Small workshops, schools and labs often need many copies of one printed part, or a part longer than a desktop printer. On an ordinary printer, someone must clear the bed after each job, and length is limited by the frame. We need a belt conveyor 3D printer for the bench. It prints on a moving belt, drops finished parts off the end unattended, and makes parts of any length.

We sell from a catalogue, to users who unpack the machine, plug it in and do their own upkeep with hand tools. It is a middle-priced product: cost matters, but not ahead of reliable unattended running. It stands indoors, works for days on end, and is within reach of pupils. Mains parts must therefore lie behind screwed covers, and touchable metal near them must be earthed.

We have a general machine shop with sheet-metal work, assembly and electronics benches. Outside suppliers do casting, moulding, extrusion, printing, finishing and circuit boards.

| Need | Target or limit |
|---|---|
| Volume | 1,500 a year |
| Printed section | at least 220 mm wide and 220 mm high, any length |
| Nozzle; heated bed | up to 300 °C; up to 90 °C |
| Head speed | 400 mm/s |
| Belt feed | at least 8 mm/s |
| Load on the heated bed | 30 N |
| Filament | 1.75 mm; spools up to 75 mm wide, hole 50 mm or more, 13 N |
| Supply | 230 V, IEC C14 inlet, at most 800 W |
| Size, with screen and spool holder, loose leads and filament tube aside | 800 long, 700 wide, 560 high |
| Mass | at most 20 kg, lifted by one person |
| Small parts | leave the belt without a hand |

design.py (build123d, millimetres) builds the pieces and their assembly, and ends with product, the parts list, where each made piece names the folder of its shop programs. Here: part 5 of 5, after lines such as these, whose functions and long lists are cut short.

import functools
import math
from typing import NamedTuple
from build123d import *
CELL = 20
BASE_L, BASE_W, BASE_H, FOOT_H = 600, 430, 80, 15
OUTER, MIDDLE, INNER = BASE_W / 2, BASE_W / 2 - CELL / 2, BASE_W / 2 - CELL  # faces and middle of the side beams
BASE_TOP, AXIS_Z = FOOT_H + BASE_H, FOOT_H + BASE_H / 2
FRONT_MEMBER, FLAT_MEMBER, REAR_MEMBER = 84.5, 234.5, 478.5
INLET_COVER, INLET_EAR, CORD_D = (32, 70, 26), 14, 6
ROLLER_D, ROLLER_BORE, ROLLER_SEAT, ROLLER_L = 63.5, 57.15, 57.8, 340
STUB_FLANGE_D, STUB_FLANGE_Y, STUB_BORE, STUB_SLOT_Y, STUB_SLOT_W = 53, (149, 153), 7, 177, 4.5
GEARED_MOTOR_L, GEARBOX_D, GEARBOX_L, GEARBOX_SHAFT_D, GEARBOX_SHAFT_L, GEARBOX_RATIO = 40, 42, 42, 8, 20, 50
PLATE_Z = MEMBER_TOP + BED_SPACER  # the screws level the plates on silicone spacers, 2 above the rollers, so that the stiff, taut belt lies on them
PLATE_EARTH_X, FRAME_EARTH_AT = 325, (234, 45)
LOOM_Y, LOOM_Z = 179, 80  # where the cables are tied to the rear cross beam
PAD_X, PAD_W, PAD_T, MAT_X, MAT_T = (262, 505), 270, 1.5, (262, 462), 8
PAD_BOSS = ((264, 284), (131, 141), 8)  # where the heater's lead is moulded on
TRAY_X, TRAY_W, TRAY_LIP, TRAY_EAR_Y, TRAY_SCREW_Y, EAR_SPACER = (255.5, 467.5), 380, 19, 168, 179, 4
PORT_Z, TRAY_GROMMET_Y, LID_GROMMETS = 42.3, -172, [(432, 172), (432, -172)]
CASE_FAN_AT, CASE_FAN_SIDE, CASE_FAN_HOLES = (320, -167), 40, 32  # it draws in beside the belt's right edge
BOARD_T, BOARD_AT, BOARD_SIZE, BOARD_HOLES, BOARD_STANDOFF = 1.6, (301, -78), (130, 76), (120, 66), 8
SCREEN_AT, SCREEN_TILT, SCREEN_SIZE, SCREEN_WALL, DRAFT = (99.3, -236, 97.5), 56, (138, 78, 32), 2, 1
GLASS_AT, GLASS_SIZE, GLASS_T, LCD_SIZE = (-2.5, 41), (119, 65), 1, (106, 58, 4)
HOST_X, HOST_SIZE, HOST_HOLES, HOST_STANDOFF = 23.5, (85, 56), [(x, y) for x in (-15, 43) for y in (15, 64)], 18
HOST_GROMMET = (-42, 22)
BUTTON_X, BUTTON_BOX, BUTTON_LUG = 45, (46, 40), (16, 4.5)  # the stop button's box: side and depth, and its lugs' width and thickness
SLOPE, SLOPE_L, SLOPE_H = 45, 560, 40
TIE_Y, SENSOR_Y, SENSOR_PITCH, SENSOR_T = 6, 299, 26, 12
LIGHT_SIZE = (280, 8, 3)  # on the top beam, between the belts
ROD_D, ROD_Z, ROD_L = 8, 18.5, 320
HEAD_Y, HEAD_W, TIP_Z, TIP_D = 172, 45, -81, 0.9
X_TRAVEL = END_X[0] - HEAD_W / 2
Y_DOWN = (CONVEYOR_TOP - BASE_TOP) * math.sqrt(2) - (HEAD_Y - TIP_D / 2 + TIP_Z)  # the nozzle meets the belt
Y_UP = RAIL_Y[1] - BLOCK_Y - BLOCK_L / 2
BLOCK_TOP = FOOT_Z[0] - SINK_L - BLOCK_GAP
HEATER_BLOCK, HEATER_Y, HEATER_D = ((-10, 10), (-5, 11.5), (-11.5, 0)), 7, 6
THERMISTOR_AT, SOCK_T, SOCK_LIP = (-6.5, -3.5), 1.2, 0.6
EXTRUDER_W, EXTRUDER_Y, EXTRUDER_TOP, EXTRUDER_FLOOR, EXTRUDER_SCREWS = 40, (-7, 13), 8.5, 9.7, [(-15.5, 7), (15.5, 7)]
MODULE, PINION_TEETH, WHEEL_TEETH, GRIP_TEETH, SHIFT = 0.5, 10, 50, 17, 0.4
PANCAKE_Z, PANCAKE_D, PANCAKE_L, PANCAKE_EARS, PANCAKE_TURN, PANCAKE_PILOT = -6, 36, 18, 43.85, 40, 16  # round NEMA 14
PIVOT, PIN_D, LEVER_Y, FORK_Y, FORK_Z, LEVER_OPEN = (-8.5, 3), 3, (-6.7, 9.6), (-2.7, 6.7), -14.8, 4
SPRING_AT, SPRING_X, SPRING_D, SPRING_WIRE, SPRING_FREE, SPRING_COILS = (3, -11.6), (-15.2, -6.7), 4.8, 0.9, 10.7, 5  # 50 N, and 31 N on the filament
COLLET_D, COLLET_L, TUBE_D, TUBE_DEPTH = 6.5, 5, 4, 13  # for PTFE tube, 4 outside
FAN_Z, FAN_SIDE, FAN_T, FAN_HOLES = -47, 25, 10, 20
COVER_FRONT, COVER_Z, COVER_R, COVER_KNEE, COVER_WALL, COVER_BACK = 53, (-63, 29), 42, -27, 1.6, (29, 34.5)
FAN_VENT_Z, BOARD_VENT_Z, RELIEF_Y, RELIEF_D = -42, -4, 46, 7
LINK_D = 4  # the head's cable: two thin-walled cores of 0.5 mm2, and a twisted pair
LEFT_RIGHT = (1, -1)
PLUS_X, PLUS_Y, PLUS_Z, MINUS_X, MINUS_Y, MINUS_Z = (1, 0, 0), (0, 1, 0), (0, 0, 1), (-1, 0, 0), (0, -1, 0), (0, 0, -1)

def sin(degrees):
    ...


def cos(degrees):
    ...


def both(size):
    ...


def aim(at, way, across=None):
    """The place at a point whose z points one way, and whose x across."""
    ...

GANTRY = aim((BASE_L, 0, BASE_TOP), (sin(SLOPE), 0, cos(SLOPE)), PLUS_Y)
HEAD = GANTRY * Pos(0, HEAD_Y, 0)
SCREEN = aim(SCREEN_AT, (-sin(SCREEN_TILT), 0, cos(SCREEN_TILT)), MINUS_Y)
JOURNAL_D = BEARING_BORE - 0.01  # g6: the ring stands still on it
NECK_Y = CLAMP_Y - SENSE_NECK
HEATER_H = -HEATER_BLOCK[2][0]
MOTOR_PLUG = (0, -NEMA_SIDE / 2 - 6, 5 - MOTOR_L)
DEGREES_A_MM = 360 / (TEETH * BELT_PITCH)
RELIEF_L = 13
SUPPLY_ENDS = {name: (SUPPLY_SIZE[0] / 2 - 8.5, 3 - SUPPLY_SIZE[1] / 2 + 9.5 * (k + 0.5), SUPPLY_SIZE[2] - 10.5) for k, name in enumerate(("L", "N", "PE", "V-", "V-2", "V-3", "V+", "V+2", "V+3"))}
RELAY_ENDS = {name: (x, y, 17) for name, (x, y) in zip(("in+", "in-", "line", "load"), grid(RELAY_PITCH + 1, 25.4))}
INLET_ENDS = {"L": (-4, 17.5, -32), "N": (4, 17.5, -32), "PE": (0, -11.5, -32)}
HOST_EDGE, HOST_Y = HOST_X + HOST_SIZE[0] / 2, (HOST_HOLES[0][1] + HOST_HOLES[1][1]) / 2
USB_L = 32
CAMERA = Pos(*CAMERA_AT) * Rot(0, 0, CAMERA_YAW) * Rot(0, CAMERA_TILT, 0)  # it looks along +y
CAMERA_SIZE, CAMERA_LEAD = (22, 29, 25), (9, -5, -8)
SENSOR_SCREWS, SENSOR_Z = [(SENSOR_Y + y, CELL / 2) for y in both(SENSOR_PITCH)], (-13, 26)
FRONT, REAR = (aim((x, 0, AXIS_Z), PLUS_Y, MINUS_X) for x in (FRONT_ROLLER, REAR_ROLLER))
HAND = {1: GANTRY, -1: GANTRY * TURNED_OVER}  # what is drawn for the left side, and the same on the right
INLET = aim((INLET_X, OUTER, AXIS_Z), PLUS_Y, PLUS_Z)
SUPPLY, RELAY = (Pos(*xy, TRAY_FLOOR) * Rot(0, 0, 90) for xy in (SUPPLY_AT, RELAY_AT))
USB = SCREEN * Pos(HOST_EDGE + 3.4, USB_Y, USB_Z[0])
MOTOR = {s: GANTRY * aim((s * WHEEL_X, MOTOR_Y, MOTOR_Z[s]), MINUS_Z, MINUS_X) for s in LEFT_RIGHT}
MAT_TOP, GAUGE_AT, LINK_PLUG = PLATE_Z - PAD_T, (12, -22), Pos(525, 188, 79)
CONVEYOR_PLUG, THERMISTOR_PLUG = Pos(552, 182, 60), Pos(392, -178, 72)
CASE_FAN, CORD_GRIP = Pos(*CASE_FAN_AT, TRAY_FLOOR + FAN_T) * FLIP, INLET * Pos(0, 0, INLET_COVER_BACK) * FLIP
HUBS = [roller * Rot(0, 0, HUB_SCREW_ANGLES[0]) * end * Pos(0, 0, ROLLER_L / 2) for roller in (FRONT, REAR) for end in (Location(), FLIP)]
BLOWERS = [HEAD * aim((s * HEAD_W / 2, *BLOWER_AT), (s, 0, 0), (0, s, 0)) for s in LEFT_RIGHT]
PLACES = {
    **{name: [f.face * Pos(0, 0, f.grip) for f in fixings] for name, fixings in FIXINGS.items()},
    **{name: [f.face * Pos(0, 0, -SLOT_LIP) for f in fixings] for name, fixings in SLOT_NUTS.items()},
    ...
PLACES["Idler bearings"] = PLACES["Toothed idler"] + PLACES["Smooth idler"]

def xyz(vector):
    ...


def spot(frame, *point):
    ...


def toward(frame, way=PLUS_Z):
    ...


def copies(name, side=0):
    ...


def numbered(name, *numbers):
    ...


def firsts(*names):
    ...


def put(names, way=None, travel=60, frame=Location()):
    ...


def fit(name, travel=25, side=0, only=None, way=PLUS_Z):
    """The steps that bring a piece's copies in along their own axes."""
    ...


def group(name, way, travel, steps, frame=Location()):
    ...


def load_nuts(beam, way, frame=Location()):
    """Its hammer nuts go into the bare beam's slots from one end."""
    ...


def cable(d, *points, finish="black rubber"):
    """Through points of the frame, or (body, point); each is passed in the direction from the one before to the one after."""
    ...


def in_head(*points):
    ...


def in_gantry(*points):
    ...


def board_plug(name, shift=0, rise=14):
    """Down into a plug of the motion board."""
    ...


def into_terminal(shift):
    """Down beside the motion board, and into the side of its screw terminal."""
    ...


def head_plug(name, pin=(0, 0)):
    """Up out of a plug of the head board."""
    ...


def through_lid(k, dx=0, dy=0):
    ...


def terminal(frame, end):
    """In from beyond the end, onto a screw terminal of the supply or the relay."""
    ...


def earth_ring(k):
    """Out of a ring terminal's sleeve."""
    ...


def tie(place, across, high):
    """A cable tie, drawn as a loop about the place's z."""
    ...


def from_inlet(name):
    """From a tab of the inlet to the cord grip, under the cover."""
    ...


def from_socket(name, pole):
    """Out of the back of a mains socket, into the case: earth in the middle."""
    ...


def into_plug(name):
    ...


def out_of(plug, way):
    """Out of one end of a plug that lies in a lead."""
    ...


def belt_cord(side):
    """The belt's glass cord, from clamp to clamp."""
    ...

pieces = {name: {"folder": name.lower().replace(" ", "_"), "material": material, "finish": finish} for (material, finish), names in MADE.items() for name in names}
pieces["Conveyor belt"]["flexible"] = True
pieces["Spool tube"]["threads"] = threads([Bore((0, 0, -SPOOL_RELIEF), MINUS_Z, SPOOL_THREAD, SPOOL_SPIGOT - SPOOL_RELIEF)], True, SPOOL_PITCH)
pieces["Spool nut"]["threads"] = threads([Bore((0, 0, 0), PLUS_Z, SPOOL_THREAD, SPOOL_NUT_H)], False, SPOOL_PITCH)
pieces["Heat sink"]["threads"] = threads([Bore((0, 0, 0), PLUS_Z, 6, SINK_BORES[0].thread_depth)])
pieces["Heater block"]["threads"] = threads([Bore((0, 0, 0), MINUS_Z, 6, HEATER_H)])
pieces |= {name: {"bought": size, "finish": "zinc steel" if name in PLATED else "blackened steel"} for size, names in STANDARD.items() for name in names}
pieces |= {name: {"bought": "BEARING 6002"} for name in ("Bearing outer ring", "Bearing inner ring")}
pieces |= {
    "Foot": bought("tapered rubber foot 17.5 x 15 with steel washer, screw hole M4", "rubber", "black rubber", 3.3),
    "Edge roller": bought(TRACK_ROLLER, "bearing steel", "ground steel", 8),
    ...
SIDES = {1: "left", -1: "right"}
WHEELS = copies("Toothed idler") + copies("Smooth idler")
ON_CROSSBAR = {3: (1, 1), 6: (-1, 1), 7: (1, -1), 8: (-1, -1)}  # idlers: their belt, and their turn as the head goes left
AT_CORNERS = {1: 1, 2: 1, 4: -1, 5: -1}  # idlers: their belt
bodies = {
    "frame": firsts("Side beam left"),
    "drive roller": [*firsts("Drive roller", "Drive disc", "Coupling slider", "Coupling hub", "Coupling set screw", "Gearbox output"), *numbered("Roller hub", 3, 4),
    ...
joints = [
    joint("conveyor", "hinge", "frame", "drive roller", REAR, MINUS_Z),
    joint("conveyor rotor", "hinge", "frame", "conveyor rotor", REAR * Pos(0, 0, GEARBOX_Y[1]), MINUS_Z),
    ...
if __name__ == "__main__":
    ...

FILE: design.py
    couples = [
        {"follows": "conveyor rotor", "drive": "conveyor", "ratio": GEARBOX_RATIO, "between": firsts("Conveyor rotor", "Gearbox output"), "unit": True},
        {"follows": "front roller", "drive": "conveyor", "between": firsts("Front roller", "Drive roller"), "belt": "Conveyor belt-1"},
        *[{"follows": f"{SIDES[s]} motor", "drive": axis, "ratio": sign * DEGREES_A_MM, "cable": True} for s in LEFT_RIGHT for axis, sign in (("x", 1), ("y", -s))],
        *[{"follows": f"idler {k}", "drive": f"{SIDES[s]} motor", "ratio": 1, "cable": True} for k, s in AT_CORNERS.items()],
        *[{"follows": f"idler {k}", "drive": "x", "ratio": s * turn * DEGREES_A_MM, "cable": True} for k, (s, turn) in ON_CROSSBAR.items()],
        {"follows": "feed rotor", "drive": "feed", "ratio": -WHEEL_TEETH / PINION_TEETH, "between": firsts("Feed rotor", "Drive gear")},
        {"follows": "idler gear", "drive": "feed", "ratio": -1, "between": firsts("Idler gear", "Drive gear")},
    ]
    joins = [
        *[[f"Bearing outer ring-{k}", f"Roller hub-{k}", "press"] for k in range(1, 5)],
        *[[copy, "Tray-1", "press"] for copy in copies("Board standoff") + copies("Relay nut") + copies("Post nut")],
        *[[copy, "Screen back-1", "press"] for copy in copies("Host standoff") + copies("Screen nut")],
        *[[copy, f"Ramp bracket-{k}", "press"] for k, s in enumerate(LEFT_RIGHT, 1) for copy in copies("Ramp nut", s)],
        *[[copy, "Head carriage-1", "press"] for copy in copies("Bush")],
        *[[copy, "Extruder body-1", "press"] for copy in copies("Motor dowel")],
        *[join for socket, plug in zip(copies("Mains socket"), copies("Mains plug")) for join in ([socket, "Tray-1", "snap"], [plug, socket, "snap"])],
        *[[f"End plug-{k}", f"Slope beam {SIDES[s]}-1", "press"] for k, s in enumerate(LEFT_RIGHT, 1)],
        ["Gear bearing-1", "Extruder body-1", "press"], ["Gear bearing-2", "Motor plate-1", "press"], ["Idler pin-1", "Extruder lever-1", "press"], ["Pivot pin-1", "Extruder body-1", "press"],
        ["Tube collet-1", "Extruder body-1", "press"], ["Cord grip-1", "Inlet cover-1", "snap"], ["Heater sock-1", "Heater block-1", "snap"],
        ["Camera plug-1", "Host sockets-1", "press"],  # the socket's springs hold it, and it pulls out by hand
        ["Light bar-1", "Cross beam-4", "glue"],
        ["Bed heater-1", "Hot plate-1", "glue"], ["Insulation mat-1", "Bed heater-1", "glue"], ["Strain gauge-1", "Sensing plate-1", "glue"], ["Display-1", "Screen case-1", "glue"],
        *[[f"Circlip-{k}", f"{axle}-1", "snap"] for k, axle in enumerate(("Front axle", "Front axle", "Motor stub", "Plain stub"), 1)],
        ["Camera clip-1", "Side beam right-1", "clamp"],
    ]

    def side_beam_steps(s):
        beam, k = f"Side beam {SIDES[s]}-1", 1 + (s < 0)
        return [put(beam), load_nuts(beam, PLUS_X), *fit("Tension guide", side=s), *fit("Guide screw", side=s), put(f"Rear cap {SIDES[s]}-1", PLUS_X), *fit("Rear cap screw", 60, s),
                *group(f"{SIDES[s]} ramp bracket", (0, -s, 0), 30, [put(f"Ramp bracket-{k}"), *fit("Ramp nut", 8, s)]), *fit("Ramp screw", side=s),
                put(f"Tail plate-{k}", (0, -s, 0), 30), *fit("Tail screw", side=s)]

    def hub_steps(k):
        return [put(f"Roller hub-{k}"), put([f"Bearing outer ring-{k}", f"Bearing inner ring-{k}"], PLUS_Z, 20, HUBS[k - 1])]

    def slope_steps(s):
        beam, k = f"Slope beam {SIDES[s]}-1", 1 + (s < 0)
        return [put(beam), load_nuts(beam, PLUS_Y, GANTRY), put(f"Rail-{k}", MINUS_X, 30, HAND[s]), *fit("Rail screw", side=s),
                put([f"Rail block-{k}", f"Rail wipers-{k}"], PLUS_Y, SLOPE_L, GANTRY), put(f"Y stop-{k}", MINUS_X, 30, HAND[s]), *fit("Stop screw", side=s)]

    def idler_step(k, way):
        return put([WHEELS[k - 1], f"Idler bearings-{k}"], way, 45, GANTRY)

    def motor_steps(s):
        k = 1 + (s < 0)
        return [*group(f"{SIDES[s]} drive", (-s, 0, 0), 60, [
            put(f"Motor mount {SIDES[s]}-1"), put([f"{name}-{k}" for name in ("Gantry motor", "Gantry rotor", "Motor plug")], PLUS_Z, 50, GANTRY), *fit("Motor screw", side=s),
            put(f"Pulley-{k}", MINUS_Z, 40, GANTRY), *fit("Pulley set screw", 8, s)], GANTRY), *fit("Mount screw", 9, s)]

    case = [
        put("Tray-1"), *fit("Board standoff", way=MINUS_Z), *fit("Relay nut"), *fit("Post nut"), *fit("Grommet", only=[1]), *fit("Mains socket"),
        *fit("Earth screw"), *fit("Earth nut", only=(1, 3)), *fit("Ring terminal", only=(1, 3)), *fit("Ring terminal", only=[2]), *fit("Earth nut", only=(2, 4)),
        put(firsts("Case fan", "Case fan rotor"), PLUS_Z), *fit("Case fan screw"), *fit("Case fan nut"),
        put("Power supply-1", PLUS_Z), *fit("Supply screw"), put("Bed relay-1", PLUS_Z), *fit("Relay screw", 40), put("Motion board-1", PLUS_Z), *fit("Board screw"), *fit("Lid post"),
        *group("lid", PLUS_Z, 60, [put("Lid-1"), *fit("Grommet", only=(2, 3))]), *fit("Lid washer"), *fit("Lid screw")]
    bed = [put("Hot plate-1"), put("Bed heater-1", MINUS_Z), put("Insulation mat-1", MINUS_Z), *fit("Plate earth screw", only=[1]),
           *fit("Earth nut", only=[5]), *fit("Ring terminal", only=[4]), *fit("Earth nut", only=[6])]
    drive_roller = [
        put(firsts("Conveyor motor", "Conveyor rotor", "Gearbox output")), put("Motor stub-1", PLUS_Y), *fit("Stub screw"),
        put(firsts("Coupling hub", "Coupling slider"), MINUS_Y, 30), *fit("Coupling set screw"), *group("motor hub", PLUS_Y, 70, hub_steps(3)), *fit("Circlip", 50, only=[3]),
        *group("drive tube", MINUS_Y, ROLLER_L / 2, [put("Drive roller-1"), put("Drive disc-1", PLUS_Y, ROLLER_L / 2), *fit("Drive roller screw", 15, only=(7, 8, 9))]),
        *group("plain hub", MINUS_Y, 30, [*hub_steps(4), put("Plain stub-1", PLUS_Y, 70), *fit("Circlip", 50, only=[4])]), *fit("Drive roller screw", 15, only=range(1, 7))]
    front_roller = [
        put("Front axle-1"), *group("left hub", PLUS_Y, 70, hub_steps(1)), *fit("Circlip", 50, only=[1]), put("Front roller-1", MINUS_Y, ROLLER_L + 50),
        *group("right hub", MINUS_Y, 70, hub_steps(2)), *fit("Circlip", 50, only=[2]), *fit("Front roller screw", 15)]
    crossbar = [
        put("Head carriage-1"), *fit("Bush", 15), *fit("Rod", ROD_L), *[put(f"Crossbar end-{k}", PLUS_X, 20, HAND[s]) for k, s in enumerate(LEFT_RIGHT, 1)], *fit("Rod set screw", 8)]
    heater = [put("Heater block-1"), put("Heater cartridge-1", PLUS_X, 25, HEAD), *fit("Heater set screw", 8), *fit("Thermistor", 8)]
    hot_end = [
        put("Sensing plate-1"), put("Strain gauge-1", MINUS_Y, 30, HEAD),
        *group("melt zone", MINUS_Z, 20, [put("Heat sink-1"), put("Heat break-1", MINUS_Z, 20, HEAD), *group("heater", MINUS_Z, 10, heater, HEAD), put("Nozzle-1", MINUS_Z, 15, HEAD)], HEAD),
        *fit("Sink screw", 15), put("Heater sock-1", MINUS_Z, 25, HEAD)]
    extruder = [
        put("Extruder body-1"), *fit("Tube collet", 10), *fit("Motor dowel", 15), *fit("Gear bearing", only=[1], way=MINUS_Z), *fit("Pivot pin"),
        *group("lever", MINUS_Y, 30, [put("Extruder lever-1"), *group("idler", MINUS_Z, 15, [put("Idler gear-1"), put("Needle cage-1", MINUS_Y, 12, HEAD)], HEAD),
                                      put("Idler pin-1", MINUS_Y, 20, HEAD)], HEAD),
        put("Drive gear-1", MINUS_Y, 30, HEAD), put("Lever spring-1", MINUS_X, 15, HEAD), *fit("Spring screw", 8), *fit("Motor spacer", 10),
        *group("motor plate", MINUS_Y, 10, [put("Motor plate-1"), *fit("Gear bearing", 8, only=[2], way=MINUS_Z)], HEAD),
        put(firsts("Feed motor", "Feed rotor"), MINUS_Y, 15, HEAD), *fit("Pancake screw")]
    cooling = [
        put("Blower bracket-1"), put(firsts("Hot end fan", "Fan rotor"), MINUS_Y, 45, HEAD), *fit("Fan screw", 20), *fit("Fan nut", 15),
        *[put([f"Blower-{k}", f"Blower wheel-{k}"], PLUS_Z, 15, place) for k, place in enumerate(BLOWERS, 1)], *fit("Blower screw", 15), *fit("Blower nut", 10),
        put("Duct-1", MINUS_Z, 15, HEAD), *fit("Duct screw")]
    gantry = [
        *slope_steps(1),
        *group("top beam", MINUS_X, 20, [put("Cross beam-4"), load_nuts("Cross beam-4", PLUS_X, GANTRY), put("Light bar-1", MINUS_Y, 10, GANTRY)], GANTRY),
        put("Lower beam-1", MINUS_X, 20, GANTRY), *fit("Slope screw", 30, 1),
        *group("crossbar", MINUS_X, 20, crossbar, GANTRY), *group("right slope", MINUS_X, 30, slope_steps(-1), GANTRY), *fit("Slope screw", 30, -1),
        *[{"put": [f"Block screw-{k}"], "path": [toward(place, (0, 0, 45)), toward(GANTRY, (0, -40, 0)), toward(GANTRY, (0, 0, 80))]} for k, place in enumerate(PLACES["Block screw"], 1)],
        *[step for k, spacer in ((3, 3), (6, 1), (7, 2), (8, 4)) for step in (idler_step(k, MINUS_Y), put(f"Long spacer-{spacer}", MINUS_Y, 45, GANTRY))], *fit("Idler axle", 50),
        put(numbered("End plug", 1, 2), PLUS_Y, 10, GANTRY), put(numbered("Gusset", 2, 3), MINUS_Z, 20, GANTRY), *fit("Corner axle", 60),
        *[step for k, idlers in enumerate(((4, 5), (1, 2), ())) for step in (put(numbered("Idler spacer", k + 1, k + 4), PLUS_Z, 60, GANTRY),
                                                                          *[put([WHEELS[i - 1], f"Idler bearings-{i}"], PLUS_Z, 60, GANTRY) for i in idlers])],
        put(numbered("Gusset", 1, 4), PLUS_Z, 20, GANTRY), *fit("Gusset screw"), *fit("Corner nut"), *motor_steps(1), *motor_steps(-1),
        *[{"put": [f"Timing belt-{k}", f"Timing belt ends-{k}"], "in_place": "threaded"} for k in (1, 2)], *fit("Belt clamp", 15), *fit("Belt clamp screw", 15),
        *group("hot end", MINUS_Y, 40, hot_end, HEAD), *fit("Clamp screw", 15), *group("extruder", MINUS_Y, 40, extruder, HEAD), *fit("Extruder screw", 15),
        *group("cooling", MINUS_Z, 60, cooling, HEAD), *fit("Tab screw", 10), put(firsts("Home switch", "Switch plunger"), PLUS_Y, 15, HEAD), *fit("Switch screw", 15),
        *fit("Head board spacer", 10), put("Head board-1", PLUS_Y, 15, HEAD), *fit("Head board screw", 15),
        *group("cover", PLUS_Y, 40, [put("Head cover-1"), put("Strain relief-1", PLUS_Z, 10, HEAD)], HEAD), *fit("Cover screw", 10),
        *fit("Tie saddle", 10, only=(1, 2)), *fit("Saddle screw", 15, only=(1, 2)), put("Run-out sensor-1", PLUS_X, 20, GANTRY), *fit("Sensor screw")]
    screen = [
        put("Screen back-1"), *fit("Host standoff", way=MINUS_Z), *fit("Screen nut", 8), *fit("Grommet", only=[4]),
        put(firsts("Host computer", "Host sockets"), PLUS_Z, 30, SCREEN), *fit("Host screw", 10),
        *group("screen front", PLUS_Z, 40, [put("Screen case-1"), put("Display-1", PLUS_Z, 10, SCREEN)], SCREEN), *fit("Case screw", 10)]
    order = [
        *side_beam_steps(1), put(firsts("Mains inlet", "Mains rocker"), PLUS_Y), *fit("Inlet screw", 40), *fit("Inlet nut"), *fit("Earth washer", only=(1, 2)), *fit("Ring terminal", only=(6, 7)), *fit("Frame earth screw"),
        *fit("Earth washer", only=(3, 4)),
        *group("inlet cover", MINUS_Y, 30, [put("Inlet cover-1"), put("Cord grip-1", MINUS_Y, 15)]), *fit("Inlet cover screw", 40),
        *[step for k in (1, 2, 3) for step in group(f"member {k}", MINUS_Y, 20, [put(f"Cross beam-{k}"), load_nuts(f"Cross beam-{k}", MINUS_Y)])], *fit("Member screw", 30, 1),
        *fit("Tie saddle", 10, only=(3, 4)), *fit("Saddle screw", 15, only=(3, 4)),
        # The case is wired and shut on the bench: every lead that leaves it ends in a plug or a socket.
        *fit("Ear spacer"), *group("case", MINUS_Z, 80, case), *fit("Tray screw", 40), *fit("Ear screw"), *fit("Mains plug", 15), put("Thermistor plug-1", PLUS_Z, 20),
        *fit("Bed spacer"), put("Cold plate-1", PLUS_Z), *fit("Plate earth screw", only=[2]), *fit("Earth nut", only=[7]), *fit("Ring terminal", only=[5]), *fit("Earth nut", only=[8]),
        *group("heated bed", PLUS_Z, 40, bed), *fit("Bed screw"),
        # The belt goes on slack, with the front axle at the back of its guides, and the tension screws draw it to where it is drawn
        *group("drive roller", MINUS_Y, 30, drive_roller), *group("front roller", MINUS_Y, 30, front_roller), put("Conveyor belt-1", MINUS_Y, BASE_W),
        *group("right side", MINUS_Y, 40, side_beam_steps(-1)), *fit("Member screw", 30, -1), *fit("Stub set screw", 40),
        *fit("Edge post"), *[put([f"Edge roller-{k}", f"Edge roller ring-{k}"], MINUS_Z, 15) for k in range(1, 5)], *fit("Edge screw"), put("Conveyor plug-1", PLUS_Z, 40),
        put(numbered("Front cap", 1, 2), MINUS_X), *fit("Front cap screw", 40), *fit("Tension spring", 30), *fit("Tension screw", 60),
        put("Ramp-1", MINUS_X, 110), *fit("Ramp floor screw", 10), *fit("Foot", way=MINUS_Z), *fit("Foot screw"),
        *group("gantry", PLUS_Z, 60, gantry), *fit("Gantry screw"), put("Upright-1", PLUS_Y), put("Upright-2", MINUS_Y), *fit("Upright screw"), put("Link plug-1", MINUS_Y, 10),
        put("Spool arm-1", PLUS_Z), *fit("Arm screw", 10), put("Spool tube-1", PLUS_Y), put("Spool nut-1", MINUS_Y),
        put(firsts("Button box", "Stop button"), MINUS_Y), *fit("Button screw", 45),
        put("Screen bracket-1", PLUS_Z), *fit("Bracket screw", 10), *group("screen", PLUS_Z, 30, screen, SCREEN), *fit("Screen screw", 8),
        put(firsts("Camera", "Camera clip"), PLUS_Z), put("Camera plug-1", PLUS_X, 20, USB),
    ]

    # Rails. Mains: 230 V 3.5 A from the fused inlet, whose two-pole switch cuts every drive and heater. Outside the inlet's cover and the case it runs only in two sheathed leads, 3 x 0.75 mm2,
    #   whose plugs are coded differently: to the supply, and from the relay to the bed heater (2.4 A); the 110 V model has another pad and fuse. Earth: from the inlet to the frame, and
    #   to the tray's first stud and the supply; from its second stud to the hot plate; from the frame to the cold plate. 24 V 8.8 A from the supply to the motion board's 10 A fuse; from there through 5 A to the head
    #   (4.3 A, 0.4 V lost in its cable), and through 0.5 A to the light and the case's fan. 5 V 2 A from the board's converter for the host, its display and the camera.
    # Motion board: a driver and a lead each for the left and the right motor (2 A, and two more cores for its brake; a stall ends the homing move) and the conveyor motor (its shunts allow 0.6 A, the gearbox's
    #   6 N m); outputs for the relay, the light and the fan; inputs for the bed's thermistor and the run-out sensor; the host link (5 V and serial); the head link (24 V and RS-485,
    #   with a TVS array at each end). On both boards, only leads that can change places without harm have the same plug.
    # Head board: the feed motor's driver (1 A); switches for the cartridge (3.5 A), the fan and the blowers; inputs for thermistor, home switch and strain gauge.
    # Cooling: the case's fan blows 7 m3/h over the drivers, the supply and the relay, whose 30 W warm it by 13 K.
    # Gantry and case come off the base with their leads unplugged at the motors, the sensor, the light, the host, the stop button and the plugs. Leads pass grommets and stub before their housings go on.
    # Stop: the button opens a 16 A relay on the motion board, which feeds the drivers, the brakes, the head and the bed relay's control. It closes again only when the screen is told to.
    # The steppers have no encoders.
    BROWN, BLUE, EARTH, RED = "brown plastic", "blue plastic", "green plastic", "red plastic"
    ARCH = [(426, 175, 372), (441, 140, 389), (456, 115, 398), (499, 70, 407), (535, 50, 408), (562, 35, 403), (588, 25, 385), (599, 15, 349)]
    BOSS_END, BOSS_Z = PAD_BOSS[1][1], PLATE_Z - PAD_BOSS[2] / 2
    HANK, HANK_L = Pos(144, -287, 0) * Rot(0, 0, -57), 52  # the camera's spare lead: turns that a tie pinches at their middle
    COIL = [spot(HANK, -(HANK_L - 3 * turn) * cos(a), (3.4 * turn - 3) * (a % 180 > 0) + (11 if a % 90 else 2) * sin(a), 2 + 3.3 * turn + (4 + 3.5 * turn) * max(cos(a), 0))
            for turn in range(3) for a in range(90, 450, 45)]

    def to_the_rear(k):
        """In a loom of five: through the tie on the rear cross beam, and down into the case."""
        dx, dy = 3 * cos(72 * k - 90), 3 * sin(72 * k - 90)
        return [*[(x, LOOM_Y + dx, LOOM_Z + dy) for x in (500, 462)], *through_lid(0, -dy, dx), (410, 168 + 2 * dx, 46 + 4 * k), (362, 150 + dx, 46 + 4 * k),
                (333, 125, 46 + 4 * k), (333, 0, 46 + 4 * k)]

    def leads(plug, pins, *points, d=0.9, finishes=(RED, "black plastic")):
        """Two cores side by side, from their pins on the head board."""
        return [cable(d, *head_plug(plug, pin), *in_head(*[(x, y + apart, z - apart) for x, y, z in points]), finish=finish) for pin, apart, finish in zip(pins, both(0.7 * d), finishes)]

    LIGHT_WAY = [*in_gantry((LIGHT_SIZE[0] / 2, 538.7, 0), (144, 538.8, -3), (147, 539, -8), (151, 541, -10), (157, 543, -10), (183, 543, -10), (189, 540, -10), (192, 534, -15), (190, 512, -17), (185, 503, -20),
                            (186, 490, -27), (200, 478, -23), *[(MIDDLE, y, 3.5 - SLOPE_H / 2) for y in (466, 450, 76, 60)], (199, 46, -24)), (550, 186, 97), (530, 183, 88), *to_the_rear(2), (300, -95, 58)]
    PINS = [(0, y) for y in both(1.25)]
    cables = [
        *[cable(2.4, *from_inlet(name), finish=finish) for name, finish in (("L", BROWN), ("N", BLUE), ("PE", EARTH))],
        cable(2, spot(INLET, *INLET_ENDS["PE"]), (142, 180, 51), (156, 181, 46), (172, 185, 45), (178, 193, 45), *[(x, INNER + 3.5, FRAME_EARTH_AT[1]) for x in (185, 201)], *earth_ring(6)[::-1], finish=EARTH),
        cable(CORD_D, *[spot(CORD_GRIP, 0, 0, z) for z in (-9, 6)], (156, 148, 54), (172, 142, 51), (195, 147, 45), *into_plug("mains")),
        cable(2.4, *from_socket("mains", -1), (300, 150, 50), (345, 163, 53), (440, 163, 52), *terminal(SUPPLY, SUPPLY_ENDS["L"]), finish=BROWN),
        cable(2.4, *from_socket("mains", 1), (300, 162, 47), (345, 167, 50), (428, 160, 52), *terminal(SUPPLY, SUPPLY_ENDS["N"]), finish=BLUE),
        cable(2, *from_socket("mains", 0), (300, 155, 39), *earth_ring(1)[::-1], finish=EARTH),
        cable(2, *earth_ring(2), (395, 160, 40), (416, 160, 48), *terminal(SUPPLY, SUPPLY_ENDS["PE"]), finish=EARTH),
        cable(2.4, *terminal(SUPPLY, SUPPLY_ENDS["L"])[::-1], (430, 166, 58), (345, 162, 58), *terminal(RELAY, RELAY_ENDS["line"]), finish=BROWN),
        cable(2.4, *from_socket("bed", -1), (285, 163, 52), *terminal(RELAY, RELAY_ENDS["load"]), finish=BROWN),
        cable(2.4, *from_socket("bed", 1), (287, 186, 46), (302, 183, 51), (330, 176, 54), (425, 164, 56), *terminal(SUPPLY, SUPPLY_ENDS["N"]), finish=BLUE),
        cable(2, *from_socket("bed", 0), (288, 173.5, 40), *earth_ring(3)[::-1], finish=EARTH),
        cable(CORD_D, *[(x, y, BOSS_Z) for x, y in ((272, BOSS_END), (272, 158), (266, 171.5), (253, 177), (219, 177))], (201, 177, 61), *into_plug("bed")),
        cable(2, (280, BOSS_END, BOSS_Z), (283, 149, BOSS_Z), (291, 153, 78), *earth_ring(4)[::-1], finish=EARTH),
        cable(2, *earth_ring(5), *earth_ring(7)[::-1], finish=EARTH),
        cable(1.5, (352, -PAD_W / 2, MAT_TOP + PAD_T / 2), (353, -148, 79), (360, -170, 74), *out_of(THERMISTOR_PLUG, -1)[::-1], finish="white plastic"),
        cable(1.5, *out_of(THERMISTOR_PLUG, 1), (420, -176, 76), *through_lid(1, -3, -1), (405, -165, 56), (345, -135, 59), (290, -100, 60), (270, -55, 58), *board_plug("bed"), finish="white plastic"),
        *[cable(1.1, spot(CASE_FAN, -12 + apart, -CASE_FAN_SIDE / 2, 2), (306 + apart, -145, 48), (298 + apart, -140, 57), *board_plug("fan", 2 * apart), finish=finish)
          for apart, finish in zip(both(1.25), (RED, "black plastic"))],
        *[cable(2.6, *terminal(SUPPLY, SUPPLY_ENDS[end])[::-1], (360, 152 + 3 * k, 54 + 3 * k), (339, 130, 54 + 3 * k), (339, 0, 56 + 3 * k), *into_terminal(5.08 * k - 2.54), finish=finish)
          for k, (end, finish) in enumerate((("V+", RED), ("V-", "black plastic")))],
        *[cable(1.4, *terminal(RELAY, RELAY_ENDS[end])[::-1], (290 + 3 * k, 10, 56), *board_plug("relay", 0), finish=finish) for k, (end, finish) in enumerate((("in+", RED), ("in-", "black plastic")))],

        cable(3.4, spot(REAR, 0, 0, STUB_FLANGE_Y[0]), spot(REAR, 0, 0, STUB_SLOT_Y - 4), spot(REAR, JOURNAL_D / 2, 0, STUB_SLOT_Y + 8), (588, 186, 56), *out_of(CONVEYOR_PLUG, 1)[::-1]),
        cable(3.4, *out_of(CONVEYOR_PLUG, -1), (520, 179, 71), *to_the_rear(0), *board_plug("conveyor")),
        cable(3.4, spot(MOTOR[1], *MOTOR_PLUG), *in_gantry((176, 11, 61), (191, 11, 39), (197, 4, 28), (191, -6, 19), (184, -5, 2)), (585, 182, 84), (540, 176, 77), *to_the_rear(4), *board_plug("left motor")),
        cable(3.4, spot(MOTOR[-1], *MOTOR_PLUG), *in_gantry((-176, 11, 49), (-190, 10, 37), (-197, 4, 28), (-191, -6, 19), (-182, -8, 4)), (585, -182, 84),
              *[(x, -LOOM_Y, LOOM_Z - 3) for x in (500, 462)], *through_lid(1, 2), (405, -160, 48), (350, -125, 54), *board_plug("right motor")),
        cable(2.6, spot(GANTRY, OUTER + SENSOR_T / 2, SENSOR_Y + 9, SENSOR_Z[1]), (413, 212, 347), (421, 190, 367), (427, 178, 376), (430, 196, 367), (421, 218, 343), (424, 232, 312), (438, 232, 250),
              (456, 222, 211), (468, 222, 189), (482, 222, 172), (507, 222, 157), (527, 219, 141), (545, 203, 113), (543, 187, 97), (528, 179, 86), *to_the_rear(3), (300, -8, 60), *board_plug("run-out")),
        cable(LINK_D, *head_plug("link"), *in_head((0, RELIEF_Y, COVER_Z[1] - 4), (0, RELIEF_Y, COVER_Z[1] + RELIEF_L), (0, 36, 55), (2, 15, 74)), (566, 4, 297), (585, 8, 319), *ARCH[::-1],
              (417, 203, 354), (410, 228, 330), (414, 236, 290), (432, 232, 238), (452, 222, 200), (470, 222, 174), (490, 222, 152), (524, 222, 131), (548, 206, 109), (560, 190, 94), (553, 188, 81),
              *out_of(LINK_PLUG, 1)[::-1]),
        cable(LINK_D, *out_of(LINK_PLUG, -1), *to_the_rear(1), *board_plug("head")),
        *[cable(1.1, *[xyz(Vector(point) + Vector(toward(GANTRY)) * apart) for point in LIGHT_WAY], *board_plug("light", apart)) for apart in both(1.1)],
        cable(TUBE_D, *in_gantry((OUTER + SENSOR_T / 2, SENSOR_Y, SENSOR_Z[1] - 8), (OUTER + SENSOR_T / 2, SENSOR_Y, SENSOR_Z[1] + 6)), (419, 200, 353), *[(x + 1, y + 1, z - 4) for x, y, z in ARCH[:-2]],
              (584, 25, 383), (595, 15, 349), (582, 8, 321), *in_head((0, -2, 90), (0, 0, 30), (0, 0, EXTRUDER_TOP - TUBE_DEPTH)), finish="white plastic"),
        cable(3.5, spot(SCREEN, HOST_EDGE - HOST_SIZE[0], 30, HOST_STANDOFF - 3), spot(SCREEN, HOST_GROMMET[0] + 6, 26, 12), spot(SCREEN, *HOST_GROMMET, 2), spot(SCREEN, *HOST_GROMMET, -8), (128, -181, 85),
              (110, -178, 30), (107, -156, 12), (110, -132, 6), (122, -104, 5), (138, -118, 2), (150, -174, 2), (180, -186, 20), (225, -174, 42), (TRAY_X[0] + 6, TRAY_GROMMET_Y, PORT_Z), (272, -152, 56), *board_plug("host")),
        cable(2, (57, -238, AXIS_Z - BUTTON_BOX[0] / 2), (57, -238, 24), (76, -230, 9), (96, -205, 8), (116, -180, 10), (145, -166, 11), (182, -172, 16), (226, -179, 35),
              *[(TRAY_X[0] + x, TRAY_GROMMET_Y - 1, PORT_Z - 3.4) for x in (-4, 6)], (275, -158, 49), *board_plug("stop")),
        cable(2.4, *[spot(SCREEN, *point) for point in ((-34, 41, SCREEN_SIZE[2] - GLASS_T - LCD_SIZE[2]), (-30, 41, 24), (-14, 41, 23), (-10, 41, HOST_STANDOFF + BOARD_T))], finish="white plastic"),
        cable(3.2, spot(CAMERA, *CAMERA_LEAD), (286, -248, 98), (286, -270, 65), (269, -290, 34), (226, -309, 12), (196, -304, 2), (170, -300, 2), *COIL, spot(HANK, 0, 4, 12), (168, -314, 12), (182, -323, 17), (183, -339, 31), (175, -345, 47),
              (147, -352, 75), (126, -352, 100), spot(USB, USB_L + 8, 0, 0), spot(USB, USB_L, 0, 0), finish="#3b3b3e plastic"),
        cable(1.5, *[spot(HANK, 0, 1 + 8.5 * cos(a), 7.6 + 6.8 * sin(a)) for a in range(0, 361, 60)]),  # the twist tie
        *[tie(aim(Vector(ARCH[k]) + Vector(shift), Vector(ARCH[k]) - Vector(ARCH[k - 1])), 9.2, 9.2) for k, shift in ((1, (0.5, 0.5, -2)), (5, (0.5, 0.5, -2)), (7, (-2, 0, 0)))],
        *[tie(aim((REAR_MEMBER + CELL / 2 + 5.35, s * (LOOM_Y + 2), LOOM_Z - 8), PLUS_X, PLUS_Y), 16, 30) for s in LEFT_RIGHT],
        *[tie(GANTRY * aim((s * (MIDDLE - 2), TIE_Y, SLOPE_H / 2 + 8.5), PLUS_Y, PLUS_X), 20, 6.3) for s in LEFT_RIGHT],
        *leads("heater", [(-1.25, -2.5), (1.25, -2.5)], (-9, 46.5, -35), (-5, 38, -35.5), (4, 34, -32), (16.5, 31, -29.6), (17, 25, -29.6), (17, 21, -35), (16, 12, -55), (15, HEATER_Y, BLOCK_TOP - 4), (10, HEATER_Y, BLOCK_TOP - HEATER_H / 2),
               d=1.4, finishes=["white glass fibre"] * 2),
        *leads("thermistor", PINS, (-19, 45, -22), (-19, 38, -30), (-18, 26, -30), (-18, 20, -42), (-16, 2, -56), (-13, -8, -57), (-8.5, -13, -60.5),
               (THERMISTOR_AT[0], HEATER_BLOCK[1][0] - 4, BLOCK_TOP + THERMISTOR_AT[1]), finishes=["white glass fibre"] * 2),
        cable(2, *head_plug("motor"), *in_head((13, 46, -34), (17, 38, -33), (18, 26, -30), (18.5, 20, -39), (17, -10, -40), (8, -24, -32), (0, -26, PANCAKE_Z - PANCAKE_D / 2))),
        *leads("fan", [(0, -1.25), (0, 0)], (19, 45, -22), (16, 38, -30), (15, 26, -30), (15, 23, -36), (FAN_SIDE / 2, 23, -40)),
        *[lead for s in LEFT_RIGHT for lead in leads("blowers", [(0, -s * 1.875), (0, -s * 0.625)], (s * 12, 48, -8), (s * 19, 46, -16), (s * 19.3, 42, -29.5), (s * 19.5, 31, -30), (s * 22, 27.6, -30),
                                                     (s * 27, 26, -31))],
        *leads("switch", PINS, (-19.5, 44, -2), (-14, 40.6, 0), (-12.5, 36, 0)),
        cable(1, *head_plug("gauge"), *in_head((18.5, 47, 4), (19.6, 41, -4), (19.6, 41, -26), (19.4, 38, -29.4), (19.3, 28, -29), (21.5, 18, -23), (19, NECK_Y - 0.8, GAUGE_AT[1]), (GAUGE_AT[0], NECK_Y - 0.5, GAUGE_AT[1]))),
        belt_cord(1), belt_cord(-1),
    ]

    product = {
        "name": "Belt conveyor 3D printer",
        "yearly": 1500,
        "pieces": pieces,
        "bodies": bodies,
        "joins": joins,
        "joints": joints,
        "couples": couples,
        "stops": [
            {"joint": "y", "at": round(Y_DOWN, 2), "between": firsts("Nozzle", "Conveyor belt")},
            {"joint": "y", "at": Y_UP, "between": firsts("Rail wipers", "Y stop")},
            {"joint": "x", "at": X_TRAVEL, "between": ["Bush-1", "Crossbar end-1"]},
            {"joint": "x", "at": -X_TRAVEL, "between": ["Bush-3", "Crossbar end-2"]},
            *[{"joint": "lever", "at": angle, "between": firsts("Extruder lever", "Extruder body")} for angle in (0, LEVER_OPEN)],
        ],
        "followers": [{"joint": "plunger", "between": ["Switch plunger-1", "Crossbar end-2"], "toward": -1}],
        "springs": [{"copy": "Lever spring-1", "from": ["head", spot(HEAD, SPRING_X[0], *SPRING_AT)], "to": ["lever", spot(HEAD, SPRING_X[1], *SPRING_AT)]}],
        "drives": [
            {"joint": "conveyor", "by": firsts("Conveyor motor", "Conveyor rotor"), "rated": 4, "peak": 6, "speed": 18},  # the gearbox's ratings
            # Both motors drive both axes. Each is listed once, with the pull on its own belt; along one axis the two add up to 104 N
            {"joint": "x", "by": ["Gantry motor-1", "Gantry rotor-1"], "rated": 52, "peak": 86, "speed": 400, "with": "y"},
            {"joint": "y", "by": ["Gantry motor-2", "Gantry rotor-2"], "rated": 52, "peak": 86, "speed": 400, "with": "x"},
            {"joint": "feed", "by": firsts("Feed motor", "Feed rotor"), "rated": 0.25, "peak": 0.45, "speed": 170},
        ],
        "tools": [{"on": "Nozzle-1", "at": spot(HEAD, 0, 0, TIP_Z), "payload_kg": 0.1}],  # the drag of filament and cable
        "carries": [{"on": ["Hot plate-1"], "newtons": 30}, {"on": ["Spool tube-1"], "newtons": 13}],
        "cables": cables,
        "order": order,
        "show": [
            {"move": {"y": Y_DOWN + 0.3, "x": -100}, "seconds": 0.8},
            {"move": {"x": 100, "feed": 140}, "seconds": 0.8, "steady": True},
            {"move": {"y": 40, "feed": 240}, "seconds": 0.6, "steady": True},
            {"move": {"x": -100, "feed": 380}, "seconds": 0.8, "steady": True},
            {"move": {"y": Y_DOWN + 0.3, "feed": 480}, "seconds": 0.6, "steady": True},
            {"move": {"y": 240, "x": 110, "conveyor": 20}, "seconds": 1.4},
            {"move": {"y": 0, "x": 0, "conveyor": 45}, "seconds": 1.4},
        ],
        "spec": {"grams": 17000, "size": [None, None, 510], "volts": 230, "watts": 800, "hot": {"Heater cartridge-1": 300, "Heater sock-1": 260, "Bed heater-1": 90}},
    }
